**Background**

Solar-cell plants load the trays of an inline PVD coater by hand. This is slow and cracks wafers. They need an automatic loading system that takes wafers from cassettes, lays them in the coater's trays and returns coated wafers to cassettes. We expect to build 12 a year. We are a special-machine builder with sheet-metal, welding, machining, painting and assembly shops, and suppliers of castings, mouldings, extrusions, electronics and motion parts.

**Goals**

- 3600 wafers an hour each way, tray changes included.
- At least ten full cassettes waiting ahead of the unpacking point.
- At most 1 mm total play for a wafer in its tray pocket.
- Outside cassettes and trays, no metal touches good wafers; no handling marks.
- Broken or bad wafers leave the flow without anyone entering.
- Hinged doors open at least 90°; no screw heads on the cabinet's front.

**Constraints**

- Wafers: 156.75 mm square, 0.18 mm thick.
- Cassettes: 230 x 200 x 545 mm, 4 kg full, 100 slots at 4.76 mm, open at the nose. Two base grooves, 18 wide and 10 deep, run from the tail to 15 mm short of the nose.
- Carts bring cassettes to the front, at the machine's two ends. Full cassettes change hands at 1180 mm above the floor, empty ones at 355 mm.
- Coater: trays 1440 x 1140 x 20 mm, 8 x 6 wafers at 170 mm pitch, undersides at 1190 mm. Entrance and exit lie side by side, 3350 mm apart. Trays return at up to 60 °C.
- Space with doors shut: 11.5 m long, 5.7 m deep, 3.3 m high. Mass: at most 7200 kg.
- The machine must come in through a doorway 3.5 m wide and 2.8 m high.
- Supply: 400 V three-phase, 25 A; oil-free air at 6 bar, at most 1000 l/min.
- Clean room at 18 to 25 °C, with filtered air over open wafers.
- Safety to ISO 12100, ISO 13849-1 and IEC 60204-1. No restart with anyone inside; the service door opens from within.

The designer's answer:

## What 3600 wafers an hour asks

A tray holds 48 wafers, so one must be filled, and another emptied, every 48 s, tray change included. Full cassettes arrive at 36 an hour. A wafer weighs only 0.1 N, so the hard loads come from acceleration, and from cassettes of 4 kg lifted through 825 mm between the carts' two levels.

## Two mirrored halves, with trays behind the lanes

The left half loads and the right half unloads, each with its own gantry. One gantry for both would have to move four wafers every 2.0 s. The average trip between lanes and tray is 1222 mm. At 2 m/s and 10 m/s² it takes 0.8 s each way, and four vertical strokes of 78 to 99 mm at 0.5 m/s add 0.9 s: 2.5 s before anything is gripped. One gantry is therefore too slow.

The wafer lanes run lengthwise, with the tray station behind them. Trays in line with the lanes would add about 1.3 m to each half and make the machine 12.8 m long, over the 11.5 m allowed.

Each half has a welded frame 2.94 m wide and 2.4 m high, which passes the doorway. A single frame would be 4.9 m across its narrower side. A walkway 1070 mm wide joins the two.

## Cassettes: queue, lift and empty from below

Cross conveyors bring cassettes from the port to four lanes at 280 mm pitch. Small lifting belts pass them onto the queues. The four belts of a queue share one motor roller and slip under waiting cassettes. A 12 mm stop pin dips under the nose and rises again in the base groove, ready for the next cassette. The shorter queue holds three cassettes a lane, twelve in all. The right tunnel is 1080 mm longer.

The gap between two wafers is 4.6 mm, too small for a driven belt. So each cassette is emptied from the bottom. A belt tongue, 12 mm thick at its nose, has a stroke of 175 mm and reaches in under the lowest wafer to about 40 mm past its centre. The elevator then steps down one slot per wafer. Unloading runs in reverse.

Each elevator has a 20 x 20 ball screw and a 30 mm ball spline beside the cassette. The guide block ends 5 mm short of the next carriage's deck, and the head of its cassette clamp 2 mm short, which is what the pitch allows. The 400 W servo gives 1.27 N m x 2π / 0.02 m x 0.9 = 360 N; carriage and cassette weigh about 110 N. When power drops, the brake needs only 110 N x 0.02 m / 2π = 0.35 N m to hold them; such brakes are usually rated for the motor's full torque.

Acetal rakes close to 157.0 mm and centre the wafers. An acetal comb with 20 slots a lane stores wafers for cassette changes.

## Four heads that pick without suction cups

One head would have 1 s per wafer, less than the travel alone. Eight heads a gantry would use 2 x 8 x 100 = 1600 l/min of air, over the limit. Four heads at the tray's 170 mm pitch use 800 l/min for both gantries. They fill the tray from two x positions and six rows.

A suction cup pulls on a small area of a 0.18 mm wafer and can leave a ring. I choose Bernoulli heads: air spreads through channels 0.6 mm deep between six PEEK pads. The net hold is estimated at 0.45 N after the wafer's weight. With friction of 0.3 that resists 0.45 x 0.3 / 0.0103 kg = 13 m/s², above the 10 of the y axes. On diagonal moves the x axis adds to this: with 10 of its own the sum is 14, and wafers would slip. It must stay under √(13² - 10²) = 8 m/s², and the margin has to be tested. The head lifts only from about 0.6 mm, so the gantry must bring its pads right down to the wafer.

The bridge is a 100 x 100 x 5 aluminium tube on a 1600 mm span. With 20 kg at its middle it bends 0.09 mm. The y axes sit on seats milled after the frame is welded.

## A tray that stays flat and may grow

The tray is 20 mm aluminium 5083. Its pockets are 157.4 mm wide, which leaves 0.65 mm of play, and their 1.5 mm ledges still hold a wafer pushed fully to one side. Carried only at its edges, the pierced plate would sag about 0.9 mm, more than the heads' lifting gap. A PTFE-coated skid near the middle shortens the longest span from 1410 to 875 mm, and sag falls with its fourth power, to about 0.13 mm.

Between its pins, 1080 mm apart, the tray grows 1080 x 24e-6 x 40 K = 1.0 mm when hot. So the front pin enters a round hole and the rear one a slot. Cameras find the pockets where they really are.

A shuttle with one tray place links the stations and the coater. A second tray lane behind it would let trays pass each other, but adds 1390 mm of depth and makes 6.5 m, over the limit. The single place costs time, as the check shows.

## Making twelve a year

At this volume I avoid moulds and press tools.

- **Main frames:** sawn S235 tube, mostly 80 x 80 x 4, welded and painted; the gantry beams have 10 mm walls. Shims at the elevators' head plates take up welding error.
- **Skin:** mostly 2 mm DC01, laser-cut and folded. Wide walls are two blanks, butt-welded, because the stock is 1500 mm wide. The front's consoles and door walls hang from the top rails on screws driven from above, and the middle panel is screwed from inside, which keeps the front clear. A third millimetre would add about 0.7 t and use up the mass limit.
- **Conveyor rails, queue beds and lane decks:** 6063 extrusions, sawn and machined. The queue beds alone take some 270 m a year, over 2 t, enough for a die.
- **Carriages and tongues:** milled 6061, since their bearing seats and belt faces must agree.
- **Rakes, combs and heads:** machined plastics, kind to wafer edges.

Axes, servos, drum motors, belts, cylinders, cameras, hinges and most controls are bought. One circuit board in each half, for up to fourteen motor rollers and four wafer sensors, is our own.

## Keeping people out of the motion

Door switches, a mat on the walkway and five stop buttons act on two contactors in series in each half. Reset is by hand, and only while two scanners find the shuttle's bay empty. The walkway door has an inside release. Welded stays stop the doors at 105°.

## Order of assembly

Join the frames and walkway. Fit elevators, lanes, tray stations, gantries, cameras and control boxes, then the shuttle. Set the end modules with their conveyors and queues. Lay cables and hoses, then close the boxes, hang hoods, walls and roof, and connect what is mounted on them. Last come earthing and safety tests, calibration and teaching.

## Check against the brief

- **3600 wafers an hour: missed.** At an estimated 3.5 s for four wafers, a tray takes 42 s. The change adds about 21 s: full tray out 6.6, shuttle across 3.7, emptied tray on 3.5, back 3.7, off 3.5. That gives about 2700 an hour. A second tier on the shuttle is the remedy to study: with the emptied tray fetched during filling, and the full one drawn only onto the free tier before they swap, a tray still takes 42 + 3.5 + 3.5 = 49 s. Faster tray belts must save the other 1 s and the time to change tiers; their drives and the added mass have to be worked out.
- **Ten waiting cassettes:** met, twelve.
- **Pocket play:** met, 0.65 mm cold. At 60 °C the pocket is 157.4 x 24e-6 x 40 K = 0.15 mm wider: 0.65 + 0.15 = 0.80 mm, which leaves 0.2 mm for tolerance. A pocket of 157.6 mm would give placing 0.1 mm more a side, but its play would reach the 1 mm limit when hot, with nothing left for tolerance. The pockets' corners are rounded to 6 mm, though, so a wafer lies flat anywhere in its play only if its own corners are cut back by 6 mm or more. Sharper ones need a relief milled in each corner of the pockets; which wafers come has to be settled with the buyer. Placing is to be tested: a 20-megapixel view of the tray gives about 0.3 mm a pixel, so edges must be found to a fraction of one.
- **No metal contact:** met, with polyurethane, acetal and PEEK. Freedom from marks is to be tested.
- **Rejects:** wafers run off the lane's end into a box; sorting is to be tested.
- **Doors and front:** met, 105° and no screw heads.
- **Space:** met, 10.15 x 5.11 x 2.97 m.
- **Doorway:** met by the largest section, 2.94 x 2.4 m.
- **Mass:** estimated at 6.0 to 6.5 t; to be weighed.
- **Cassettes, carts and coater:** missed at the upper ports. Other heights and spacing are met, with belts at 355, 1180 and 1190 mm and 3350 mm of shuttle travel. At the upper ports, though, a bar keeps cassettes from running off, and full ones must be lifted 48 mm to clear it. A stop that a spring holds up, and that lowers only for a docked cart, must replace the bar. What on the cart releases it has to be worked out with the buyer.
- **Supply:** 12 kW is 17 A at 400 V, but only at a power factor of 1; at 0.69 it is the full 25 A. Drives without line chokes can fall that low, so the current isn't shown to fit: it and the chokes have to be worked out. Air is estimated at 900 l/min, to be tested.
- **Clean air:** four roof filters feed the cell, but the elevators' screws and splines stand open beside the cassettes. The two front lanes, all lanes' ends at the elevators, the rear half of each tray station and the shuttle have no filter above them, so that need is missed there and more filters must be added. Particle counts are to be tested.
- **Safety:** to be validated, and restart is still open. Neither mat nor scanners see the 0.5 m between the front doors and the control boxes, where someone could be shut in; a sensor must watch it too.

One more weak spot: each lane has one drive, so the comb can take wafers in only while the pick places are empty. Its refill time has to be worked out; if it doesn't fit the cycle, each lane needs a second drive.

## Open points

The model below doesn't have these changes yet, and all hold up its release:

- **Tray change:** shuttle and belts, for the hourly output.
- **Upper ports:** level handover to the carts.
- **Front doors:** sensing of anyone behind them.
- **Filters:** over the front lanes, the lanes' ends at the elevators, the rear of the tray stations and the shuttle.

design.py (build123d, millimetres) builds the pieces and their assembly, and ends with product, the parts list, where each made piece names the folder of its shop programs. Its other words: bodies: what moves as one, the first standing still; joins: how the copies of a body hold; joints: a tree, each at 0 in the pose drawn; stops: copies that meet at the end of a range; couples: gears, screws, belts and cables; order: each copy with the way it comes from, and how far; show: about six seconds of the product at work; yearly: how many are made in a year; spec: the ratings, loads, sizes and flows of such a product; drives: what moves each axis; tools: tool points with their payload; harnesses: wires and cables with their ends, holds and runs, cut to length. Part 1 of 9:

FILE: design.py
"""Vision-guided wafer loader and unloader for an inline PVD coater.

The left half loads, the right half unloads. Origin: the floor under the cabinet's front left corner.
Sections: sizes, features, pieces, sockets, layout, wiring, assembly, product.
"""

import math
from collections import defaultdict
from contextlib import contextmanager

from build123d import *


# ---------------------------------------------------------------- sizes

PX, NX, PY, NY, UP, DOWN = (1, 0, 0), (-1, 0, 0), (0, 1, 0), (0, -1, 0), (0, 0, 1), (0, 0, -1)
ORIGIN, SIDES = (0, 0, 0), (-1, 1)
CLEARANCE = {3: 3.4, 4: 4.5, 4.8: 5.5, 5: 5.5, 6: 6.6, 8: 9}
PITCH = {3: 0.5, 4: 0.7, 5: 0.8, 6: 1, 8: 1.25, 10: 1.5, 12: 1.75, 16: 2, 20: 2.5}
TAPPING_PILOT, PRESS, TAP_LEAD, CUTTER_R, EDGE = 3.8, 0.04, 1.5, 5.5, 0.5
VENT_D, SLING_D, LEAD_HOLE_D, HOSE_HOLE_D = 5, 24, 30, 24

# Cabinet and skin
LENGTH, DEPTH, TOP, SKIRT = 7000, 4950, 2400, 100
SKIN, SEAM = 2, 1
FOLD_R = 4  # inside radius of the skin's folds, air-bent on a die of 20
BEND = FOLD_R + SKIN
RELIEF, CORNER_GAP = BEND + SKIN / 2, 0.3  # reliefs where folds meet
EDGE_FLANGE, HOOK_FLANGE = 28, 85
HOOK_PLAY, KEEPER_D, KEEPER_OFF = 4, 8, 200  # the lower flanges hang clear of the welded frame, which holds +-3
CONSOLE_W, CONSOLE_D, HALF_W = 700, 210, 2965
MIDDLE_W = LENGTH - 2 * HALF_W
HEADER_Z, INFILL_Z = 1836, 1540
RECESS_XS, RECESS_PLAY = (6, 160), 3
END_WINDOW, END_WINDOW_YS, END_WINDOW_TOP = (715, 900), (2787, 3737), 2155
PANE, PANE_LAP, WINDOW_R, RETAINER_T = 5, 20, 15, 3
COATER_SLOT, ROOF_PANS, ROOF_PAN_T, ROOF_PAN_RIM = (1480, 60), 4, 3, 50
FFU, FFU_XS, FFU_Y = (575, 1175, 200), (1425, 2225), 2200

# Main frames
TUBE, TUBE_WALL, TUBE_R, INSET = 80, 4, 6, 30
LINE = INSET + TUBE / 2
INNER_X, REAR_Y = HALF_W - TUBE / 2, DEPTH - LINE
FLOOR_Z, ROOF_Z = SKIRT + SKIN + TUBE / 2, TOP - SKIN - TUBE / 2
FLOOR_TOP = FLOOR_Z + TUBE / 2
BEAM_X, BEAM_LENGTH = (LINE + INNER_X) / 2, INNER_X - LINE - TUBE
LANE_BEAM_YS, TRAY_BEAM_Y, ROOF_BEAM_YS = (840, 2160), 3262, (1570, 2830, 3850)
FOOT_XS, PAD, WALKWAY_T, WALKWAY_R, WALKWAY_KERB = (320, 2780), (100, 60, 16), 8, 12, 60
WALKWAY_Y, WALKWAY_SCREW_SPAN, MAT = HOOK_FLANGE + 5 + TRAY_BEAM_Y / 2, 2200, (1000, 3200, 11)
GANTRY_WALL, SEAT_W, SEAT_DEPTH = 10, 130, 2
SCANNER_Z, BAY_STOP_Z = 540, 1230
CABLE_TRAY, EARTH_X = (200, 70), 2560

# Doors and fittings of the front
DOOR_H, DOOR_MID, DOOR_D, DOOR_GAP = 1780, 1155, 25, 4
DOOR_Z = (DOOR_MID - DOOR_H / 2, DOOR_MID + DOOR_H / 2)
PAIR_XS, LEAF_W, SINGLE_W = (1825, LENGTH - 1825), 825, 620
DOOR_WINDOW_W, SINGLE_WINDOW_W, DOOR_WINDOW_H, DOOR_WINDOW_Z = 410, 355, 680, 1443
HINGE_ZS, HINGE_H, HINGE_W, HINGE_OUT, HINGE_SHANK_X = (416, 1126, 1887), 68, 24, 8, 18
HINGE_SHANK_D, HINGE_PEG_D, HINGE_PEG_PITCH = 10, 5, 44
PEG_D, PEG_LENGTH, PEG_OFF, PEG_Z = 22, 65, 28, 2012
DOOR_SWING, STAY_R, STAY_W, STAY_T, STAY_DROP, STAY_FOOT = 105, 200, 30, 4, 26, (200, 20)
HANDLE_OFF, HANDLE_Z = 34, 1165
SWITCH_OFF, SWITCH_DROP, SWITCH_HOLE = 80, 27, 18
SEAL, SEAL_SQUEEZE, LIP, REBATE_SHORT = (12, 6), 2, 18, 50
DOOR_LUG, MULLION_XS = (16, 90), (-24, LIP)
LIP_Y = DOOR_D + SEAL[1] - SEAL_SQUEEZE
CAM_Y = LIP_Y + SKIN
SCREEN, SCREEN_X, SCREEN_Z = (280, 220), 345, 1478
RATING_PLATE, RATING_PLATE_T, RATING_PLATE_Z = (194, 100), 1, 1804
STOP_Z, STOP_X = 1665, 2755
FITTING_HOLE = 22.5  # IEC 60947-5-1
WALL_LAMP_AT = (845, 0, 2098)
TOWER_AT, TOWER_D, TOWER_POLE, TOWER_TIER = (930, 200, TOP), 60, 250, 78
FLAP, FLAP_TOP, FLAP_AXIS = (320, 244), 1312, (0, -3.5, 3)
FLAP_POCKET_D = 70
INLET_X, AIR_INLET_Z, COATER_SOCKET_Z, WALL_EARTH_Z = 400, 400, 600, 1150
ISOLATOR_PEG_D, ISOLATOR_PEGS = 8, [(x, z) for x in (-30, 30) for z in (-50, 50)]

# Cassettes, wafers and lanes
WAFER, WAFER_T, SLOT_PITCH, SLOT_H, SLOTS, FIRST_SLOT = 156.75, 0.18, 4.76, 3, 100, 45
CASSETTE, CASSETTE_PLATE, CASSETTE_BAR_Y, STOP_GROOVE, STOP_NOSE = (230, 200, 545), 15, 94, (18, 10), 15
LANE_MID, LANE_PITCH = 1500, 280
LANES = [(k - 1.5) * LANE_PITCH for k in range(4)]

# End modules and tunnels; the right one stands further out by EXTRA
END_X, END_W, END_D, EXTRA = -970, 560, 2200, 1080
END_BACK = END_X + END_W
END_TUBE, END_WALL = 60, 3
DECKS, FEEDING = {"lower": 285, "upper": 1110}, {"load": "upper", "unload": "lower"}
END_POST_Y, HOOD_GAP_Y, CLAMP_PLATE_T = 790, 870, 3
END_FEET, END_FLOOR_Z, END_FLOOR_T = ((-720, 620), (-760, 1950), (-510, 1950)), 120, 12
END_FLOOR_TOP = END_FLOOR_Z + END_FLOOR_T / 2
HOOD_Z, HOOD_TOP, ROOF_RISE, ROOF_RUN = DECKS["upper"], 1880, 70, (110, 80)
PORT_W, PORT_TOP = 355, 1853
HOOD_LEAF, HOOD_DOOR_Z, HOOD_HINGE, KEY_LOCK_SPAN = (590, 666), 1496, 250, 560
HOOD_WINDOW_H, HOOD_LEAF_WINDOW_W = 518, 395
HOOD_WINDOW_W, HOOD_WINDOW_Y, BACK_WINDOW_W, BACK_WINDOW_Y = 570, 410, 350, 305
PANE_SCREW_PITCH, JAMB_HOLES_AT = (HOOD_WINDOW_H + PANE_LAP) / 3, (834, 1350)
POST_HOLE_D, POST_HOLE_Z = 9, 1085
DUCT, CROSS_DUCT, CROSS_DUCT_Y = (50, 58), (110, 98, 150), 680
DUCT_X, DUCT_ZS = END_X + DUCT[0] / 2, {"lower": SKIRT + END_TUBE + DUCT[1] / 2, "upper": HOOD_Z - END_TUBE - DUCT[1] / 2}
RISER_Y, RISER_HOLE = 88, 38
GRIP_YS, GRIP_PITCH, DOCK_SPAN, DOCK_OUT = (655, 1530), 140, 1250, 45
TUNNEL_Y, TUNNEL_TOP, TUNNEL_END, TUNNEL_PANEL, TUNNEL_PANEL_D = 450, 1530, 170, 540, 20
LONG_TUNNEL_PANEL = (TUNNEL_PANEL + EXTRA) // 2
TUNNEL_TUBE, TUNNEL_LATCH_IN, LATCH_SHOULDER_D = (40, 80), 65, 10
COVER_Y, COVER_TOP = 530, 1930
CABLE_TRAY_Y = TUNNEL_Y + TUNNEL_PANEL_D + TUNNEL_TUBE[0] + CABLE_TRAY[0] / 2
WALL_SPLIT_Y = END_D + 5  # a seam keeps the end wall within one sheet's length

# Edge-belt conveyors for cassettes and trays; z = 0 is the top of the belts
RAIL_W, RAIL_H, RAIL_WALL, LEDGE, LEDGE_T, AXLE_SEAT = 45, 70, 4, 30, 6, 12.1
BELT_T, BELT_PLAY, EDGE_BELT_W, EDGE_BELT_IN, ROLLER_D, ROLLER_IN = 2, 1, 25, 17, 50, 30
COLLAR_T, TORQUE_ARM, TORQUE_PEG = 2.5, 25, 8
CROSS_X, CROSS_LENGTH, CROSS_GAUGE = -720, 2180, 120
GUIDE_W, GUIDE_H, GUIDE_LEAD_IN, ENTRY_H, ENTRY_LENGTH = 40, 24, 5, 38, 420
DOVETAIL, DOVETAIL_PLAY, GUIDE_GROWTH, CUT_BACK, CUT_BACK_R = (16, 4, 60), 0.3, 4, 2 * ROLLER_IN, 9
TAKE_UP, TAKE_UP_Y, PORT_PLATE_T = 12, 12, 6
PORT_BAR, PORT_BAR_Y, PORT_SENSOR_Y, PORT_SENSOR_Z = (20, 12), 60, 250, 12
SENSOR_RAIL, SENSOR_RAIL_T, SENSOR_OFF, SENSOR_Z = (-660, 1040), 3, CASSETTE_BAR_Y, 36  # a sensor sees the leading bars of a cassette that is in line with its lane
BEAM_SENSOR_L, BEAM_SENSOR_Z, QUEUE_SENSOR_IN, TRAY_SENSOR_Y = 22, 10, 12, 600
DRIVER, DRIVER_AT = (190, 110, 48), (-790, 125)
END_ISLAND_AT, END_EARTH_AT = (-700, 820), (-540, 300)

# Transfers and queues
TRANSFER_DROP, TRANSFER_LIFT, TRANSFER_BELT_Y = 5, 15, 50
NOSE_X, NOSE_R, TRANSFER_DRUM, TRANSFER_T, CHEEK_Y = 68, 10, (-62, -125), 4, 76
PAN_LENGTH, PAN_DEPTH, PAN_T, KEEL_W = 1240, 105, 5, 30
QUEUE_RISE = TRANSFER_LIFT - TRANSFER_DROP
INNER_GUIDE_H = QUEUE_RISE + 1
QUEUE_X, BED_H, BED_Y, BED_T, BED_LIP = (-548, 398), RAIL_H + QUEUE_RISE, 102, 6, 22
BED_FOOT, BED_STEP, BED_LAP, BED_SCREW_Y = 146, 126, 160, 133
QUEUE_LENGTH, QUEUE_GAUGE = QUEUE_X[1] - QUEUE_X[0], LANES[-1] + BED_Y
QUEUE_BELT_W, STOPPER_Y, STOP_STROKE, STOP_PROUD = 130, 84, 15, 8
HEAD_STOP_IN = 250  # an outgoing cassette is caught by the end of its groove, and waits 40 short of the belt's end

# Elevators
LIFT_X, LIFT_Z, LIFT_OVER = 520, DECKS["upper"] + BED_H, 5
LIFT_TRAVEL = DECKS["upper"] - DECKS["lower"]
SCREW_Y, SCREW_LEAD, NUT_H, SPLINE_X, SPLINE_D, SPLINE_NUT_D, SPLINE_END = 133, 20, 55, -56, 30, 47, 25
BLOCK_X, BLOCK_Y, BLOCK_Z = (-CASSETTE[0] / 2, CASSETTE[0] / 2 + 12), (103, 163), (-55, 22)
DRUM_D, DRUM_X, CLAMP_AT, CLAMP_STROKE, CLAMP_GAP = 32, 98, (28.5, 9), 6, 4
FENCE_Y, FENCE_H, END_STOP, END_STOP_Z = -CASSETTE[1] / 2, 12, (CASSETTE[0] / 2 + 0.2, BLOCK_Y[0] - 22), 1
PLATFORM_W, PLATFORM_Y, PLATFORM_Z = 2 * DRUM_X - DRUM_D - 8, -112, (-26, -BELT_T)
FENCE = [(-PLATFORM_W / 2, FENCE_Y - 4), (20 - PLATFORM_W / 2, FENCE_Y), (PLATFORM_W / 2, FENCE_Y)]
LIFT_PLATE_W, SOLE_T, HEAD_Z, HEAD_T, SUPPORT_H = 200, 20, 1790, 25, 95
BUSH_SEAT, SUPPORT_SEAT, SPLINE_TOP, SPLINE_PIN, SPLINE_PIN_X, SLIP = 18, 34, 20, 5, -15, 0.03
BUSH_SPIGOT, BUSH_D, BUSH_BORE, BUSH_CUP_D, BUSH_CUP_Z = BUSH_SEAT + 2 * PRESS, 38, 12.3, 24, SOLE_T + 2.5
BUSH_H = LIFT_Z - LIFT_TRAVEL - LIFT_OVER + BLOCK_Z[0] - NUT_H - FLOOR_TOP
SERVO_SCREW = 35 * math.sqrt(0.5)
HEAD_SHIM_T, HEAD_SCREW_SPAN, SEAT_SENSOR_AT, SEAT_SENSOR_BORE = 4, 40, (CASSETTE[0] / 2 - 5, 119, 11), 10
WELL_D, WELL_Y, WELL_TIE_Z = 36, 135, -50  # the hole through which the carriage's lead and hose leave

# Wafer lanes, measured from the elevator's middle and the top of the belts
WAFER_Z, DECK_H, DECK_Y, DECK_T = 1230, 110, 70, 6
TABLE_Z, TABLE_X, TABLE_W, TABLE_T, TABLE_LEG_XS = WAFER_Z - DECK_H, (660, 2760), 1430, 6, (1275, 2375)
LANE_WHEELS, LANE_WHEEL_D, LANE_BELT_Y, THIN_BELT = (200, 1980), 60, 52, 1
NOSE_ROLLER_X, NOSE_ROLLER_D, TONGUE_DRUM_X, TONGUE_DRUM_D = 141, 10, 480, 24
TONGUE_Y, TONGUE_RIB, TONGUE_BELT_W, TONGUE_FOOT_X, TONGUE_STROKE, SLIDE_H = 37, 29, 50, 525, 175, 60
BLADE_X, BLADE_Z, FORK, NOSE_PIN_D, SPOOL_AXLE_D, WAIST_D = (NOSE_ROLLER_X - 5, TONGUE_DRUM_X - 18), (-10.5, -1.5), 16, 4, 8, 14
TONGUE_CHEEK, TONGUE_FOOT, TONGUE_SLOT = (BLADE_X[1] - 30, -28), (50, 24), (TONGUE_FOOT_X + 35, TONGUE_Y + 3)
TONGUE_FOOT_TOP = SLIDE_H - DECK_H + TONGUE_FOOT[1]
LANE_BELT_W, RIM, PLASTIC_PLAY, DECK_FLOOR, WHEEL_ROOM, RAKE_NOTCH = 10, 0.5, 0.2, 8, 40, (60, 46)
BRIDGE_X, BRIDGE_W, BRIDGE_SPAN, BRIDGE_H, BRIDGE_T = 440, 80, 1060, 165, 5
RAKE_X, RAKE_W, RAKE_STROKE, RAKE_SLIDE_Y, RAKE_SLIDE_H = 700, 40, 4, 35, 18
RAKE_BAR_H, RAKE_STEP = 24, (0.5, 30)
COMB_X, COMB_T, COMB_SLOTS, COMB_STROKE = 950, 60, 20, 100
COMB_POST, COMB_ROOT = (73, 97), 79.5
REJECT_BOX, REJECT_X = (200, 1040, 70), 2640
TONGUE_TIE, TONGUE_PORT, SMALL_TIE = (535, -14), (330, -84), (3, 12)

# Trays and shuttle
TRAY, TRAY_X, POCKETS, POCKET_PITCH, POCKET, POCKET_DEPTH = (1440, 1140, 20), PAIR_XS[0], (8, 6), 170, 157.4, 1
POCKET_R, POCKET_PLACES = 6, [tuple(place.position)[:2] for place in GridLocations(POCKET_PITCH, POCKET_PITCH, *POCKETS)]
TRAY_PIN_Y, TRAY_PIN_HOLE, TRAY_PIN_SLOT, TRAY_SLOT_R, PIN_STROKE, TRAY_LIP = 540, 10.2, 16, 4, 12, (6, 20)
TRESTLE_T, BRACE_X, BRACE_FRONT_Z, BRACE_IN, BRACE_LIP = 4, 170, 280, 20, 200
TRAY_Y, TRAY_Z = TRAY_BEAM_Y - TRAY_PIN_Y, TABLE_Z + RAIL_H
TRAY_RAIL_LENGTH, TRAY_GAUGE = 1380, TRAY[0] / 2 + 2
SKID_T, SKID_LEG, SKID_TOE, SKID_ARCH, SKID_RAMP, SKID_SCREW_Y = 12, (522, 540), (562, 16), 22, (20, 2), 552
SHUTTLE_Y, SHUTTLE_TRAVEL = TRAY_Y + TRAY_RAIL_LENGTH + 10, LENGTH - 2 * TRAY_X

# Linear axes (length, width, height, slider length) and gantries
SLIDER_T = 15
SHUTTLE_AXIS, Y_AXIS, X_AXIS, Z_AXIS = (3900, 80, 80, 400), (2780, 80, 80, 200), (980, 80, 60, 160), (280, 50, 50, 80)
GANTRY_Z, GANTRY_SPAN, BRIDGE, BRIDGE_WALL, Y_AXIS_MID = 1450, 1600, 100, 5, 2180
ADAPTER_T, BAR_T, BAR_DROP, HEAD_REACH, HEAD_H = 8, 8, 292, 250, 38
HEAD_BACK, AIRWAY_D, AIR_CHANNEL_W, AIR_CHANNELS = [(24, 6), (12, 10, 3), (12, HEAD_H)], 7, 20, (0, 60, 120)
HEAD_MOTOR_SEAT = 22.1  # NEMA 17 pilot
Z_STROKE, X_TRIM = 100, 10
DOWEL_D, DOWELS = 8, ((-30, -16), (30, 16))
HEADS = [(k - 1.5) * POCKET_PITCH for k in range(4)]
ROWS = [TRAY_Y + (k - 2.5) * POCKET_PITCH for k in range(POCKETS[1])]
PICK_X = 2 * POCKET_PITCH
BRIDGE_AT = (TRAY_X, ROWS[0] + HEAD_REACH, GANTRY_Z + Y_AXIS[2] + SLIDER_T + BRIDGE / 2)
INSPECTION_X = {"load": LIFT_X + RAKE_X, "unload": TRAY_X + POCKET_PITCH}
CAMERAS = {tag: ((x, ROOF_BEAM_YS[0]), (TRAY_X + PICK_X, ROOF_BEAM_YS[0]), (TRAY_X, ROOF_BEAM_YS[1])) for tag, x in INSPECTION_X.items()}
HEAD_NODE, HEAD_NODE_Z, PAD_H = (80, 36, 64), 140, 0.6
PICK_LIGHT, TRAY_LIGHT, LIGHT_PEG = (690, 1140, 20), (1370, 1160, 14), (10, 600)
LIGHT_EDGES, LIGHT_BAR_H = [40 - PICK_LIGHT[1] / 2, *(y + side * (DECK_Y + 1) for y in LANES for side in SIDES), PICK_LIGHT[1] / 2 - 40], TABLE_T + DECK_H - 4
LIGHT_SLOTS, LIGHT_BAR_L, LIGHT_BAR_X = list(zip(LIGHT_EDGES[::2], LIGHT_EDGES[1::2])), 620, -28

# Control boxes
CONTROL_BOX, BACKPLATE_T, DIN_LENGTH, BOX_EARTH_AT = (1500, 710, 250), 3, 1400, (-100, -230)
CONTROL_BOX_AT = (sum(TABLE_LEG_XS) / 2, LANE_BEAM_YS[0] - TUBE / 2, 675)
DEVICE_ROWS = {250: [("Power supply", -625), ("Breakers", -425), ("Contactor", -250), ("Contactor", -150)],
               -60: [("Terminals", -537.5), ("Servo drive", -250), ("Servo drive", 0), ("Safety relay", 175), ("Controller", 287.5),
                     ("Vision computer", 387.5), ("Board carrier", 562.5)]}
BOX_FAN, BOX_FAN_Y, COVER_PLAY = (150, 125, 60), 120, 2  # the fan's grille, cut-out and depth
WIRE_DUCT, WIRE_DUCT_Z, FINGER_PITCH, FINGER_GAP = (80, 60), 122, 25, 17
CABLE_ENTRY, CABLE_ENTRY_Y, GROMMET_PITCH = (1380, 60), CONTROL_BOX_AT[1] - CABLE_TRAY_Y, 100
ISLAND, INPUT_BLOCK, ISLAND_Z, AIR_UNIT = (350, 105, 70), 45, 760, (200, 170, 95)
VALVE_XS = sorted(side * (50 + 22 * k) for side in SIDES for k in range(6))

# Lane board: the middle of each connector
BOARD, BOARD_R, BOARD_Y = (250, 100, 1.6), 2, -22
ROLLER_PORTS = [f"{what} {k}" for what in ("platform", "tongue", "lane") for k in range(1, 5)] + ["tray", "shuttle"]
SENSOR_PORTS = [f"sensor {k}" for k in range(1, 5)]
BOARD_PORTS = {**{name: (22 * k - 106, -38) if k < 8 else (28 * k - 264, 38) for k, name in enumerate(ROLLER_PORTS)},
               **{name: (67 + 14.5 * k, -38) for k, name in enumerate(SENSOR_PORTS)}, "supply": (-87.5, 38), "bus": (-112.5, 38)}
BOARD_REFS = {name: f"J{k}" for k, name in enumerate(BOARD_PORTS, 1)}
ROLLER_WATTS = {"platform": 15, "tongue": 5, "lane": 20, "tray": 70, "shuttle": 70, "transfer": 25, "cross": 40, "queue": 70}

# Cable ways and energy chains. A chain is (bend's centre, moving end), measured from its fixed end
TIE_HOLE, TIE_BRIDGE, TRAY_LANES = 6, 20, {"controls": -60, "link": 0, "power": 60}
FEED_TRAY_X, FEED_TRAY_YS = INNER_X - (TUBE + CABLE_TRAY[0]) / 2, (CABLE_TRAY_Y + CABLE_TRAY[0] / 2 + BEND, TRAY_BEAM_Y + TUBE / 2)
CHAIN_W, CHAIN_H, CHAIN_R, CHAIN_PITCH, CHAIN_BAND, CHAIN_LANE = 91, 35, 100, 50, 8, 21
CHAIN_RISE, CHAIN_FOOT, CHAIN_TIE, ARM_W = 2 * CHAIN_R + CHAIN_H + 1, (30, 16, 4), 60, 110
TROUGH, TROUGH_T, TROUGH_X = (107, 66), 3, 935
TROUGH_YS, SHUTTLE_TROUGH_XS = (LANE_BEAM_YS[0] - TUBE / 2, TRAY_BEAM_Y + TUBE / 2), (INNER_X - TUBE / 2, 5400)
Y_CHAIN_AT = (TRAY_X + TROUGH_X, 2363, BRIDGE_AT[2] - BRIDGE / 2 - CHAIN_RISE)
SHUTTLE_CHAIN_AT = (LENGTH / 2, SHUTTLE_Y - TRAY_PIN_Y + (SHUTTLE_AXIS[1] + TROUGH[0]) / 2, FLOOR_TOP + TROUGH_T)
X_CHAIN_X, TRESTLE_Y = 60, 35
CHAIN_PEG, CHAIN_PEG_Y, CHAIN_END_SCREWS = 5, 40, (6, 21)
CHAIN_ENDS = {"Y energy chain end": 40, "X energy chain end": 30, "Shuttle energy chain end": 30}  # how far each reaches under what draws it
Y_CHAIN, X_CHAIN = (490, Y_CHAIN_AT[1] - BRIDGE_AT[1] + BRIDGE / 2), (135, X_CHAIN_X - PICK_X + ARM_W / 2)
SHUTTLE_CHAIN = (1760, (SHUTTLE_TRAVEL + ARM_W) / 2)

S235, DC01, SS304, AL6061, AL6063, AL5052, POM = "mild steel S235", "steel DC01", "stainless steel 304", "aluminium 6061-T6", "aluminium 6063-T6", "aluminium 5052-H32", "acetal (POM)"
WHITE, BLACK, TINT, GREEN, ALU, STEEL = "#f4f4f2 paint", "black plastic", "#1b1c1e plastic", "#3f6b55 rubber", "aluminium", "stainless steel"

# ---------------------------------------------------------------- features

PIECES = {}
HOLES = defaultdict(list)  # piece: (mouth, direction, diameter, depth, pitch or 0), from the fastenings of the layout
SOCKETS = defaultdict(dict)  # piece: {name: (kind, mouth, way out, row, pitch of its poles)}


def made(name, material, finish, **more):
    """Enters a piece that the shop makes."""
    PIECES[name] = {"folder": name.lower().replace(" ", "_"), "material": material, "finish": finish, **more}
    return lambda make: make


def bought(name, what, finish, grams, *threads, material=S235, **more):
    """Enters a bought piece; a thread is (diameter, pitch, root, tip), with a negative diameter if it is tapped."""
    PIECES[name] = {"bought": what, "finish": finish, "material": material, "grams": grams, **more,
                    "threads": [{"male": d > 0, "d": abs(d), "pitch": pitch, "from": root, "to": tip} for d, pitch, root, tip in threads]}
    return lambda make: make


def span(size, middle=0):
    return middle - size / 2, middle + size / 2


def block(xs, ys, zs, mode=Mode.ADD):
    """A box between the limits on each axis."""
    with Locations(tuple(sum(limits) / 2 for limits in (xs, ys, zs))):
        Box(*(abs(b - a) for a, b in (xs, ys, zs)), mode=mode)


def prism(sketch, axis, limits, mode=Mode.ADD):
    """Extrudes a sketch between two limits: along X it is drawn in y, z; along Y in x, z; along Z in x, y."""
    a, b = sorted(limits)
    plane, way = {"X": (Plane.YZ.offset(a), PX), "Y": (Plane.XZ.offset(-a), PY), "Z": (Plane.XY.offset(a), UP)}[axis]
    extrude(plane * sketch, amount=b - a, dir=way, mode=mode)


def rod(d, axis, limits, at=(0, 0), mode=Mode.ADD):
    with BuildSketch() as circle, Locations(at):
        Circle(d / 2)
    prism(circle.sketch, axis, limits, mode)


def bore(d, axis, limits, at=(0, 0)):
    rod(d, axis, limits, at, Mode.SUBTRACT)


def hexagon(flats, axis, limits):
    with BuildSketch() as shape:
        RegularPolygon(flats / 2, 6, major_radius=False)
    prism(shape.sketch, axis, limits)


def oblong(w, h, r, *places):
    """Rectangles with round corners."""
    with BuildSketch() as shape, Locations(*(places or [(0, 0)])):
        RectangleRounded(w, h, r)
    return shape.sketch


def outline(*corners):
    """A polygon; a third number rounds that corner."""
    with BuildSketch() as shape:
        Polygon(*(c[:2] for c in corners), align=None)
        for u, v, r in (c for c in corners if len(c) == 3):
            fillet(shape.vertices().sort_by_distance((u, v, 0))[0], r)
    return shape.sketch


def folded(points, t=SKIN, r=None):
    """The section of bent sheet: the metal lies left of the line through the points; r is the inside radius."""
    r, points = r or max(t, FOLD_R), [Vector(p) for p in points]
    ways = [(b - a).normalized() for a, b in zip(points, points[1:])]
    near, far = [], []
    for p, a, b in zip(points, [ways[0], *ways], [*ways, ways[-1]]):
        q, turn = p + Vector(-a.Y - b.Y, a.X + b.X) * (t / (1 + a.dot(b))), a.cross(b).Z
        radii = ([], []) if abs(turn) < 1e-9 else ([r + t], [r]) if turn > 0 else ([r], [r + t])
        near.append((p.X, p.Y, *radii[0]))
        far.append((q.X, q.Y, *radii[1]))
    return outline(*near, *reversed(far))


def pan(xs, zs, side, end, t=SKIN, r=None, ends=None):
    """A panel with its face at y = 0 and flanges toward +y: side deep left and right, end deep above and below. The corners close over a square relief."""
    (x0, x1), (z0, z1), (e0, e1) = xs, zs, ends or xs
    relief, edge = (r or max(t, FOLD_R)) + 1.5 * t, t + CORNER_GAP
    prism(folded([(x0, side), (x0, 0), (x1, 0), (x1, side)], t, r), "Z", (z0 + relief, z1 - relief))
    prism(folded([(end, z1), (0, z1), (0, z0), (end, z0)], t, r), "X", (e0 + relief, e1 - relief))
    for x, z, inward in zip(xs, zs, (t, -t)):
        block((x, x + inward), (relief, side), (z0 + edge, z1 - edge))
        block((e0 + edge, e1 - edge), (relief, end), (z, z + inward))


def opening(w, h, *places, r=WINDOW_R):
    """Cut-outs in a panel's face."""
    prism(oblong(w, h, r, *places), "Y", (0, SKIN), Mode.SUBTRACT)


def other_hand():
    mirror(about=Plane.YZ, mode=Mode.REPLACE)


def enter_hole(piece, mouth, way, d, depth, pitch=0):
    """Lists a hole of a piece, and tells whether it is new, or deeper than before."""
    hole = (mouth, way, d, depth, pitch)
    new = all(old[3] < depth for old in HOLES[piece] if old[:3] == hole[:3])
    if new:
        HOLES[piece] = [*(old for old in HOLES[piece] if old[:3] != hole[:3]), hole]
    return new


def drill(piece):
    """The listed holes of a piece: for screws, studs, seats, leads, ties and slings; and the mouths of its sockets."""
    for kind, mouth, out, row, _ in SOCKETS[piece].values():
        family, *sizes = kind.split()
        if family in ("RJ45", "pluggable"):
            with Locations(Plane(mouth, row, out)):
                Box(math.prod(map(float, sizes)) + 1 if sizes else 12, 8, 16, mode=Mode.SUBTRACT)
        elif family.startswith("M"):
            with Locations(Plane(mouth, row, out)):
                add(sleeve(int(family[1:]), int(family[1:]) / 2 - 1, "Z", span(16)), mode=Mode.SUBTRACT)
    for size in sorted({hole[2:4] for hole in HOLES[piece]}):
        with Locations(*(Plane(origin=hole[0], z_dir=hole[1]) for hole in HOLES[piece] if hole[2:4] == size)):
            Cylinder(size[0] / 2, size[1], align=(Align.CENTER, Align.CENTER, Align.MIN), mode=Mode.SUBTRACT)


def tube(piece, length, size=(TUBE, TUBE), wall=TUBE_WALL, r=TUBE_R, vent=False):
    """A hollow section along x, about its middle; one that is welded shut at both ends has a vent."""
    if vent:
        enter_hole(piece, (TUBE - length / 2, 0, -size[1] / 2), UP, VENT_D, wall)
    with BuildPart() as p:
        prism(oblong(*size, r), "X", span(length))
        prism(oblong(size[0] - 2 * wall, size[1] - 2 * wall, r - wall), "X", span(length), Mode.SUBTRACT)
        drill(piece)
    return p.part


def plate(piece, xs, ys, zs):
    with BuildPart() as p:
        block(xs, ys, zs)
        drill(piece)
    return p.part


def sleeve(outside, inside, axis, limits):
    with BuildPart() as p:
        rod(outside, axis, limits)
        bore(inside, axis, limits)
    return p.part


def pane(piece, w, h):
    """Tinted glazing behind an opening of w x h."""
    with BuildPart() as p:
        prism(oblong(w + 2 * PANE_LAP, h + 2 * PANE_LAP, 5), "Y", (SKIN, SKIN + PANE))
        drill(piece)
    return p.part


def wrap(wheels, grow):
    """The taut outline round wheels (x, z, radius), listed anticlockwise."""
    def rim(wheel, angle):
        return wheel[0] + (wheel[2] + grow) * math.cos(angle), wheel[1] + (wheel[2] + grow) * math.sin(angle)
    pairs = list(zip(wheels, [*wheels[1:], wheels[0]]))
    leaves = [math.atan2(b[1] - a[1], b[0] - a[0]) - math.acos((a[2] - b[2]) / math.dist(a[:2], b[:2])) for a, b in pairs]
    with BuildSketch() as shape:
        with BuildLine():
            for k, (a, b) in enumerate(pairs):
                comes, goes = leaves[k - 1], leaves[k]
                ThreePointArc(rim(a, comes), rim(a, comes + (goes - comes) % math.tau / 2), rim(a, goes))
                Line(rim(a, goes), rim(b, goes))
        make_face()
    return shape.sketch


def belt(wheels, width, t=BELT_T, ys=(0,)):
    """Belts that run side by side on one roller are bought as a set, matched in length."""
    with BuildPart() as p:
        for y in ys:
            prism(wrap(wheels, t), "Y", span(width, y))
            prism(wrap(wheels, 0), "Y", span(width, y), Mode.SUBTRACT)
    return p.part


def elastic_belt(stretch, wheels, width, t=BELT_T):
    """The order for a belt on fixed centres: it is shorter than its path, and each percent of stretch pulls with 0.3 N a mm2."""
    path = wrap(wheels, t / 2).wire().length
    return f"elastic antistatic PU belt {width} x {t}, welded endless at {path / (1 + stretch / 100):.0f}, stretched {stretch}% to {path:.0f}"


def roller(d, ys, axle, belts, width, rib=1, play=0.1):
    """A roller along y with a groove of diameter d for each belt."""
    with BuildPart() as p:
        rod(d + 2 * rib, "Y", ys)
        for y in belts:
            bore(d + 2 * rib, "Y", span(width + BELT_PLAY, y))
            rod(d, "Y", span(width + BELT_PLAY, y))
        bore(axle + play, "Y", ys)
    return p.part


def axle(d, ys):
    with BuildPart() as p:
        rod(d, "Y", ys)
    return p.part


def stud_axle(d, ys, flats, shoulder):
    """A cantilever axle; its hexagon is tightened against the wall, to more than ten times the motor's torque."""
    with BuildPart() as p:
        rod(d, "Y", ys)
        hexagon(flats, "Y", shoulder)
    return p.part


def motor_axle(gauge):
    """Its collars lie between two walls, and the peg of its torque arm takes the motor's reaction into one of them."""
    with BuildPart() as p:
        rod(12, "Y", span(2 * gauge + 16))
        rod(18, "Y", (-gauge, COLLAR_T - gauge))
        prism(oblong(20, TORQUE_ARM + 20, 8, (0, -TORQUE_ARM / 2)), "Y", (gauge - COLLAR_T, gauge))
        rod(TORQUE_PEG, "Y", (gauge, gauge + 6), (0, -TORQUE_ARM))
    return p.part


def screw(kind, d, length):
    """A socket cap, button head or tapping screw."""
    head, high = {"Cap": (1.5 * d + 1, d), "Button": (min(1.9 * d, 10.5), 0.55 * d), "Tapping": (9.1, 4)}[kind]
    with BuildPart() as p:
        rod(head, "Z", (0, high))
        chamfer(p.edges().sort_by(Axis.Z)[-1], high * (0.1 if kind == "Cap" else 0.6))
        rod(d, "Z", (-length, 0))
        with BuildSketch(Plane.XY.offset(high)):
            RegularPolygon(d * (0.46 if kind == "Cap" else 0.35), 6)
        extrude(amount=-0.55 * high, mode=Mode.SUBTRACT)
    return p.part


def hex_screw(d, length, flats):
    """Threaded up to the head."""
    with BuildPart() as p:
        with BuildSketch():
            RegularPolygon(flats / 2, 6, major_radius=False)
        extrude(amount=0.7 * d)
        rod(d, "Z", (-length, 0))
    return p.part


# ---------------------------------------------------------------- pieces: main frames

@made("Long rail", S235, WHITE)
def make_long_rail():
    return tube("Long rail", DEPTH - 2 * INSET)


@made("End sill", S235, WHITE)
def make_end_sill():
    return tube("End sill", REAR_Y - LANE_BEAM_YS[0] + TUBE)


@made("Front sill", S235, WHITE)
def make_front_sill():
    return tube("Front sill", BEAM_LENGTH + TUBE)


@made("Sill tie", S235, WHITE)
def make_sill_tie():
    return tube("Sill tie", LANE_BEAM_YS[0] - LINE - TUBE, vent=True)


@made("Floor beam", S235, WHITE)
def make_floor_beam():
    return tube("Floor beam", BEAM_LENGTH, vent=True)


@made("Wall beam", S235, WHITE)
def make_wall_beam():
    return tube("Wall beam", BEAM_LENGTH, vent=True)


@made("Roof beam", S235, WHITE)
def make_roof_beam():
    return tube("Roof beam", BEAM_LENGTH, vent=True)


def gantry_beam(piece, start):
    """A thick-walled tube from the post at x = start to the inner one. The seats of the y axes are milled in one plane after welding."""
    with BuildPart() as p:
        add(tube(piece, INNER_X - start - TUBE, wall=GANTRY_WALL, r=1.5 * GANTRY_WALL, vent=True))
        for xs in gantry_seats(start):
            block(xs, span(TUBE), (TUBE / 2 - SEAT_DEPTH, TUBE / 2), Mode.SUBTRACT)
    return p.part


def gantry_seats(start):
    return [span(SEAT_W, x - (start + INNER_X) / 2) for x in span(GANTRY_SPAN, TRAY_X)]


@made("Front gantry beam", S235, WHITE)
def make_front_gantry_beam():
    return gantry_beam("Front gantry beam", LIFT_X)


@made("Rear gantry beam", S235, WHITE)
def make_rear_gantry_beam():
    return gantry_beam("Rear gantry beam", LINE)


@made("Tray beam", S235, WHITE)
def make_tray_beam():
    return tube("Tray beam", BEAM_LENGTH, vent=True)


@made("Queue beam", S235, WHITE)
def make_queue_beam():
    return tube("Queue beam", LANE_BEAM_YS[1] - LANE_BEAM_YS[0] - TUBE, vent=True)


@made("Post", S235, WHITE)
def make_post():
    return tube("Post", ROOF_Z - FLOOR_Z - TUBE, vent=True)


@made("Scanner post", S235, WHITE)
def make_scanner_post():
    return tube("Scanner post", ROOF_Z - FLOOR_Z - TUBE, vent=True)


@made("Button post", S235, WHITE)
def make_button_post():
    return tube("Button post", ROOF_Z - FLOOR_Z - TUBE, vent=True)


@made("Table leg", S235, WHITE)
def make_table_leg():
    return tube("Table leg", TABLE_Z - TABLE_T - FLOOR_TOP, vent=True)


@made("Elevator post", S235, WHITE)
def make_elevator_post():
    return tube("Elevator post", HEAD_Z + 2 * HEAD_T - FLOOR_TOP - SOLE_T)


@made("Lane table", S235, "black paint")
def make_lane_table():
    """Its top lies at y = 0; the buffer comb's posts rise through the small windows, and the backlight's diffusers through the long ones."""
    with BuildPart() as p:
        pan(TABLE_X, span(TABLE_W), TUBE, TUBE, TABLE_T, 8)
        windows = [(LIFT_X + COMB_X, y + side * sum(COMB_POST) / 2) for y in LANES for side in SIDES]
        prism(oblong(COMB_T + 8, 32, 3, *windows), "Y", (0, TABLE_T), Mode.SUBTRACT)
        for a, b in LIGHT_SLOTS:
            prism(oblong(LIGHT_BAR_L + 1, b - a, 8, (TRAY_X + PICK_X + LIGHT_BAR_X, (a + b) / 2)), "Y", (0, TABLE_T), Mode.SUBTRACT)
        drill("Lane table")
    return p.part


@made("Walkway", S235, WHITE)
def make_walkway():
    with BuildPart() as p:
        pan(span(MIDDLE_W), span(TRAY_BEAM_Y), TUBE, WALKWAY_KERB, WALKWAY_T, WALKWAY_R)
        for x in span(MIDDLE_W - 2 * TUBE):
            for z in span(TRAY_BEAM_Y - 2 * TUBE):
                bore(SLING_D, "Y", (0, WALKWAY_T), (x, z))
        drill("Walkway")
    return p.part


@bought("Safety mat", "self-adhesive pressure-sensitive safety mat 1000 x 3200, four-wire, 24 V", "black rubber", 42000, material="rubber PU")
def make_safety_mat():
    """The drives and the cylinders' air stay off while anyone stands on the walkway."""
    with BuildPart() as p:
        prism(oblong(*MAT[:2], 10), "Z", (0, MAT[2]))
    return p.part


@bought("Safety scanner", "safety laser scanner, PL d, 275 degrees, field 9 m, on a bracket with M16 stud and lock nut, 24 V 7 W", "yellow plastic", 1150, (16, 1, ORIGIN, (0, 8, 0)), material=AL6061)
def make_safety_scanner():
    """One at each end of the rear bay sweeps it at knee height, so that the shuttle hides nobody. No reset is taken until both fields are empty;
    each watches the far posts too, and trips if it is turned."""
    with BuildPart() as p:
        rod(16, "Y", (-12, 8))
        hexagon(30, "Y", (-8, 0))
        prism(oblong(100, 100, 12, (0, -62)), "Z", (-35, 45))
        rod(84, "Z", (-85, -35), (0, -62))
        chamfer(p.edges().sort_by(Axis.Z)[0], 8)
        drill("Safety scanner")
    return p.part


def cable_tray(piece, length):
    """An open channel along x with inturned rims; each pair of holes in its floor takes a cable tie."""
    (w, h), rim = CABLE_TRAY, 20
    with BuildPart() as p:
        prism(folded([(rim - w / 2, h), (-w / 2, h), (-w / 2, 0), (w / 2, 0), (w / 2, h), (w / 2 - rim, h)]), "X", span(length))
        drill(piece)
    return p.part


@made("Cable tray", DC01, WHITE)
def make_cable_tray():
    return cable_tray("Cable tray", HALF_W - TUNNEL_END - SEAM)


@made("Link duct", S235, WHITE)
def make_link_duct():
    """It takes the cables between the two halves across the walkway, and may be trodden on."""
    return tube("Link duct", MIDDLE_W, (2 * TUBE, TUBE))


@bought("Earth stud", "weld-on earth stud M8 x 30 with contact face and flange nut", "zinc steel", 35)
def make_earth_stud():
    with BuildPart() as p:
        rod(20, "Z", (0, 10))
        rod(8, "Z", (0, 30))
        with BuildSketch(Plane.XY.offset(12)):
            RegularPolygon(6.5, 6, major_radius=False)
        extrude(amount=8)
    return p.part


def foot(d, dish, high, seat):
    """A levelling foot with its lock nut run up to the seat."""
    with BuildPart() as p:
        rod(dish, "Z", (0, 20))
        chamfer(p.edges().sort_by(Axis.Z)[-1], 12)
        with BuildSketch(Plane.XY.offset(20), Plane.XY.offset(seat - 14)):
            RegularPolygon(0.75 * d, 6, major_radius=False)
        extrude(amount=14)
        rod(d, "Z", (20, high))
    return p.part


@bought("Foot", "levelling foot M20 with lock nut and weld-on plate 100 x 60, dish 100, 20 kN", "steel", 1600)
def make_foot():
    with BuildPart() as p:
        add(foot(20, 100, 125, SKIRT + SKIN - PAD[2]))
        block(span(PAD[0]), span(PAD[1]), (SKIRT + SKIN - PAD[2], SKIRT + SKIN))
    return p.part


@bought("Small foot", "levelling foot M16 with lock nut, dish 60, 8 kN", "zinc steel", 400, (16, 2, (0, 0, 34), (0, 0, 140)))
def make_small_foot():
    return foot(16, 60, 140, END_FLOOR_Z - END_FLOOR_T / 2)


@bought("Tunnel foot", "levelling foot M16 with lock nut and ribbed insert for tube 80 x 40 x 3, dish 60, 5 kN", "zinc steel", 550)
def make_tunnel_foot():
    # under the tunnel's last post, so that the end module stands by itself
    with BuildPart() as p:
        add(foot(16, 60, SKIRT, SKIRT - 6))
        prism(oblong(*TUNNEL_TUBE[::-1], 5), "Z", (SKIRT - 6, SKIRT))
        prism(oblong(*(size - 2 * END_WALL + PRESS for size in TUNNEL_TUBE[::-1]), 2), "Z", (SKIRT, SKIRT + 30))
    return p.part


# ---------------------------------------------------------------- pieces: skin of the cabinet

WALL_ZS = (SKIRT - HOOK_PLAY, TOP)
HOOK = [(HOOK_FLANGE, TOP), (0, TOP), (0, WALL_ZS[0]), (HOOK_FLANGE, WALL_ZS[0])]
# Each wide wall is two blanks from sheet 1500 x 3000, butt-welded after folding and ground flush
DOOR_SEAM_X, REAR_SEAM_X, END_SEAM_Y = PAIR_XS[0], (HALF_W + EDGE_FLANGE) / 2, (DEPTH + WALL_SPLIT_Y) / 2


def wall_blank(piece, wall, seam, side):
    """What lies on one side of a wall's seam."""
    with BuildPart() as p:
        wall()
        block((seam, seam - side * LENGTH), span(2 * HOOK_FLANGE), WALL_ZS, Mode.SUBTRACT)
        if piece.endswith(" right"):
            other_hand()
        drill(piece)
    return p.part


def rebate(w, h, switch_xs):
    """Four Z-folds round an opening. Their lips carry the seal, and the upper one has a tongue for each door switch."""
    x, z = -w / 2, -h / 2
    with BuildPart() as p:
        prism(folded([(x - RELIEF, 0), (x, 0), (x, LIP_Y), (x + LIP, LIP_Y)]), "Z", span(h - 2 * SKIN))
        prism(folded([(LIP_Y, z + LIP), (LIP_Y, z), (0, z), (0, z - RELIEF)]), "X", span(w - 2 * REBATE_SHORT))
        add(p.part, rotation=(0, 180, 0))
        for at in switch_xs:
            prism(outline((at - 20, -z - LIP), (at - 20, -z - 52, 5), (at + 20, -z - 52, 5), (at + 20, -z - LIP)), "Y", (LIP_Y, CAM_Y))
    return p.part


def doorway(width, height, middle, switch_xs=span(2 * SWITCH_OFF), turn=0):
    """The opening for leaves of that size, with its edges folded in."""
    w, h = width + DOOR_GAP, height + 2 * DOOR_GAP
    folds = rebate(w, h, switch_xs)
    with Locations(Location(middle, UP, turn)):
        Box(w + 2 * RELIEF, 2 * SKIN, h, mode=Mode.SUBTRACT)
        Box(w - 2 * (REBATE_SHORT - SKIN), 2 * SKIN, h + 2 * RELIEF, mode=Mode.SUBTRACT)
        add(folds)


def console_panel():
    """It wraps the front corner and takes the screen and a stop button."""
    edge, back = CONSOLE_W - SEAM, CONSOLE_D
    prism(folded([(EDGE_FLANGE, back), (0, back), (0, 0), (edge, 0), (edge, EDGE_FLANGE)]), "Z", (WALL_ZS[0] + RELIEF, TOP - RELIEF))
    prism(folded(HOOK), "X", (RELIEF, edge - RELIEF))
    prism(folded(HOOK), "Y", (HOOK_FLANGE + SEAM, back - RELIEF))
    opening(SCREEN[0] - 18, SCREEN[1] - 18, (SCREEN_X, SCREEN_Z), r=1)


@made("Console panel", DC01, WHITE)
def make_console_panel():
    with BuildPart() as p:
        console_panel()
        drill("Console panel")
    return p.part


@made("Console panel right", DC01, WHITE)
def make_console_panel_right():
    with BuildPart() as p:
        console_panel()
        opening(FLAP[0] - 30, FLAP[1] - 30, (SCREEN_X, FLAP_TOP - FLAP[1] / 2), r=5)
        other_hand()
        drill("Console panel right")
    return p.part


def door_panel():
    pan((CONSOLE_W, HALF_W - SEAM), WALL_ZS, EDGE_FLANGE, HOOK_FLANGE)
    doorway(2 * LEAF_W, DOOR_H, (PAIR_XS[0], 0, DOOR_MID))


@made("Door panel", DC01, WHITE)
def make_door_panel():
    return wall_blank("Door panel", door_panel, DOOR_SEAM_X, -1)


@made("Door panel right", DC01, WHITE)
def make_door_panel_right():
    return wall_blank("Door panel right", door_panel, DOOR_SEAM_X, -1)


@made("Door panel inner", DC01, WHITE)
def make_door_panel_inner():
    return wall_blank("Door panel inner", door_panel, DOOR_SEAM_X, 1)


@made("Door panel inner right", DC01, WHITE)
def make_door_panel_inner_right():
    return wall_blank("Door panel inner right", door_panel, DOOR_SEAM_X, 1)


@made("Middle panel", DC01, WHITE)
def make_middle_panel():
    with BuildPart() as p:
        pan(span(MIDDLE_W), WALL_ZS, HOOK_FLANGE, HOOK_FLANGE)
        doorway(SINGLE_W, DOOR_H, (0, 0, DOOR_MID), [SINGLE_W / 2 - SWITCH_OFF])
        drill("Middle panel")
    return p.part


@made("Middle rear panel", DC01, WHITE)
def make_middle_rear_panel():
    with BuildPart() as p:
        pan(span(MIDDLE_W), WALL_ZS, HOOK_FLANGE, HOOK_FLANGE)
        drill("Middle rear panel")
    return p.part


def rear_panel():
    """Seen from behind, with the slot through which trays pass to the coater."""
    pan((SEAM - HALF_W, -EDGE_FLANGE - SEAM), WALL_ZS, EDGE_FLANGE, HOOK_FLANGE, ends=(SEAM - HALF_W, SEAM - HOOK_FLANGE))
    opening(*COATER_SLOT, (-TRAY_X, TRAY_Z), r=10)


@made("Rear panel", DC01, WHITE)
def make_rear_panel():
    return wall_blank("Rear panel", rear_panel, -REAR_SEAM_X, 1)


@made("Rear panel right", DC01, WHITE)
def make_rear_panel_right():
    return wall_blank("Rear panel right", rear_panel, -REAR_SEAM_X, 1)


@made("Rear panel inner", DC01, WHITE)
def make_rear_panel_inner():
    return wall_blank("Rear panel inner", rear_panel, -REAR_SEAM_X, -1)


@made("Rear panel inner right", DC01, WHITE)
def make_rear_panel_inner_right():
    return wall_blank("Rear panel inner right", rear_panel, -REAR_SEAM_X, -1)


def end_panel():
    """On the end walls a piece's x runs toward the machine's front."""
    pan((-DEPTH, -WALL_SPLIT_Y), WALL_ZS, EDGE_FLANGE, HOOK_FLANGE)
    opening(*END_WINDOW, *((-y, END_WINDOW_TOP - END_WINDOW[1] / 2) for y in END_WINDOW_YS))


@made("End panel", DC01, WHITE)
def make_end_panel():
    return wall_blank("End panel", end_panel, -END_SEAM_Y, 1)


@made("End panel right", DC01, WHITE)
def make_end_panel_right():
    return wall_blank("End panel right", end_panel, -END_SEAM_Y, 1)


@made("End panel far", DC01, WHITE)
def make_end_panel_far():
    return wall_blank("End panel far", end_panel, -END_SEAM_Y, -1)


@made("End panel far right", DC01, WHITE)
def make_end_panel_far_right():
    return wall_blank("End panel far right", end_panel, -END_SEAM_Y, -1)


def header_panel():
    """Over the tunnel, notched for its cover."""
    x0, x1 = -WALL_SPLIT_Y, -CONSOLE_D
    prism(folded([(x0, EDGE_FLANGE), (x0, 0), (x1, 0), (x1, EDGE_FLANGE)]), "Z", (HEADER_Z, TOP - RELIEF))
    prism(folded([*HOOK[:2], (0, HEADER_Z)]), "X", (x0 + RELIEF, x1 - RELIEF))
    block((x0, SKIN - COVER_Y), (0, EDGE_FLANGE), (HEADER_Z, COVER_TOP + SKIN), Mode.SUBTRACT)


@made("Header panel", DC01, WHITE)
def make_header_panel():
    with BuildPart() as p:
        header_panel()
        drill("Header panel")
    return p.part


@made("Header panel right", DC01, WHITE)
def make_header_panel_right():
    with BuildPart() as p:
        header_panel()
        other_hand()
        drill("Header panel right")
    return p.part


INFILL = (COVER_Y - SKIN - CONSOLE_D, HEADER_Z - SEAM - INFILL_Z)


@made("Infill panel", DC01, WHITE)
def make_infill_panel():
    with BuildPart() as p:
        pan(span(INFILL[0]), span(INFILL[1]), EDGE_FLANGE, EDGE_FLANGE)
        drill("Infill panel")
    return p.part


def recess_liner():
    """Back, side and ceiling of the recess between console and tunnel, which it shuts off from the cell"""
    (x0, x1), y0, y1, top = RECESS_XS, CONSOLE_D + RECESS_PLAY, TUNNEL_Y + TUNNEL_PANEL_D, INFILL_Z - RECESS_PLAY
    prism(folded([(x0, y0), (x1, y0), (x1, y1)]), "Z", (SKIRT, top - RELIEF))
    prism(folded([(x1, SKIRT), (x1, top), (x0, top)]), "Y", (y0 + RELIEF, y1))

@made("Recess liner", DC01, WHITE)
def make_recess_liner():
    with BuildPart() as p:
        recess_liner()
    return p.part


@made("Recess liner right", DC01, WHITE)
def make_recess_liner_right():
    with BuildPart() as p:
        recess_liner()
        other_hand()
    return p.part


@bought("Keeper screw", "low-head shoulder screw M6, shoulder 8 x 10, head 16", "zinc steel", 10, (6, 1, ORIGIN, (0, 0, 8)))
def make_keeper_screw():
    """Its shoulder seats on the sill, and keeps a wall's lower flange in line at whatever height this hangs."""
    under = -2 * HOOK_PLAY - SKIN
    with BuildPart() as p:
        rod(6, "Z", (0, 8))
        rod(KEEPER_D, "Z", (under, 0))
        rod(2 * KEEPER_D, "Z", (under - 3, under))
        with BuildSketch(Plane.XY.offset(under - 3)):
            RegularPolygon(2, 6, major_radius=False)
        extrude(amount=3, mode=Mode.SUBTRACT)
    return p.part


ROOF_XS, ROOF_EDGE = (HOOK_FLANGE + SEAM, INNER_X), HOOK_FLANGE + SEAM
ROOF_PAN = (DEPTH - 2 * ROOF_EDGE) / ROOF_PANS
ROOF_RIM, ROOF_SCREW_IN, ROOF_SCREW_SPAN, ROOF_HOOK_SPAN, FAN_ROOF_YS = 36, 20, 2300, 1600, span(1300, FFU_Y)
REAR_ROOF_W = (DEPTH - ROOF_EDGE - FAN_ROOF_YS[1] - SEAM) / 2


def roof_sheet(piece, xs, ys, front_rim=True, fans=()):
    """z = 0 is its underside; each rim has two holes for lifting hooks."""
    y0, y1 = ys
    with BuildPart() as p:
        prism(folded([(y0, ROOF_RIM)] * front_rim + [(y0, 0), (y1, 0), (y1, ROOF_RIM)]), "X", xs)
        for x in span(ROOF_HOOK_SPAN, sum(xs) / 2):
            bore(12, "Y", ys, (x, ROOF_RIM - 14))
        for x in fans:
            prism(oblong(FFU[0] + 6, FFU[1] + 6, 2, (x, FFU_Y)), "Z", (0, SKIN), Mode.SUBTRACT)
        if piece.endswith(" right"):
            other_hand()
        drill(piece)
    return p.part


@made("Front roof", DC01, WHITE)
def make_front_roof():
    return roof_sheet("Front roof", ROOF_XS, (ROOF_EDGE, FAN_ROOF_YS[0]), front_rim=False)


@made("Front roof right", DC01, WHITE)
def make_front_roof_right():
    return roof_sheet("Front roof right", ROOF_XS, (ROOF_EDGE, FAN_ROOF_YS[0]), front_rim=False)


@made("Fan roof", DC01, WHITE)
def make_fan_roof():
    return roof_sheet("Fan roof", ROOF_XS, FAN_ROOF_YS, fans=FFU_XS)


@made("Fan roof right", DC01, WHITE)
def make_fan_roof_right():
    return roof_sheet("Fan roof right", ROOF_XS, FAN_ROOF_YS, fans=FFU_XS)


@made("Rear roof", DC01, WHITE)
def make_rear_roof():
    return roof_sheet("Rear roof", span(ROOF_XS[1] - ROOF_XS[0]), (0, REAR_ROOF_W))


@made("Middle roof", DC01, WHITE)
def make_middle_roof():
    """One of the lay-in panels over the walkway. Its ends lie on both frames, and its folded edges span between them and keep it in place."""
    y, t = (ROOF_PAN - SEAM) / 2, ROOF_PAN_T
    with BuildPart() as p:
        prism(folded([(y, t - ROOF_PAN_RIM), (y, t), (-y, t), (-y, t - ROOF_PAN_RIM)], t), "X", span(MIDDLE_W - 2 * t))
        block(span(MIDDLE_W + TUBE - 2 * SEAM), span(2 * (y - FOLD_R - 1.5 * t)), (0, t))
        for side in SIDES:
            bore(16, "Y", (side * y, side * (y - t)), (0, -0.6 * ROOF_PAN_RIM))  # for a lifting hook
        drill("Middle roof")
    return p.part


@made("End window", "PC", TINT)
def make_end_window():
    return pane("End window", *END_WINDOW)


@bought("Fan filter unit", "fan filter unit 1175 x 575, H14, 230 V 120 W", "zinc steel", 24000)
def make_fan_filter_unit():
    with BuildPart() as p:
        block(span(FFU[0]), span(FFU[1]), (-FFU[2], 0))
        block(span(FFU[0] + 50), span(FFU[1] + 50), (0, 3))
        bore(360, "Z", (-20, 3))
        for d in (300, 220, 140):
            rod(d, "Z", (-20, 0))
            bore(d - 12, "Z", (-20, 0))
        drill("Fan filter unit")
    return p.part
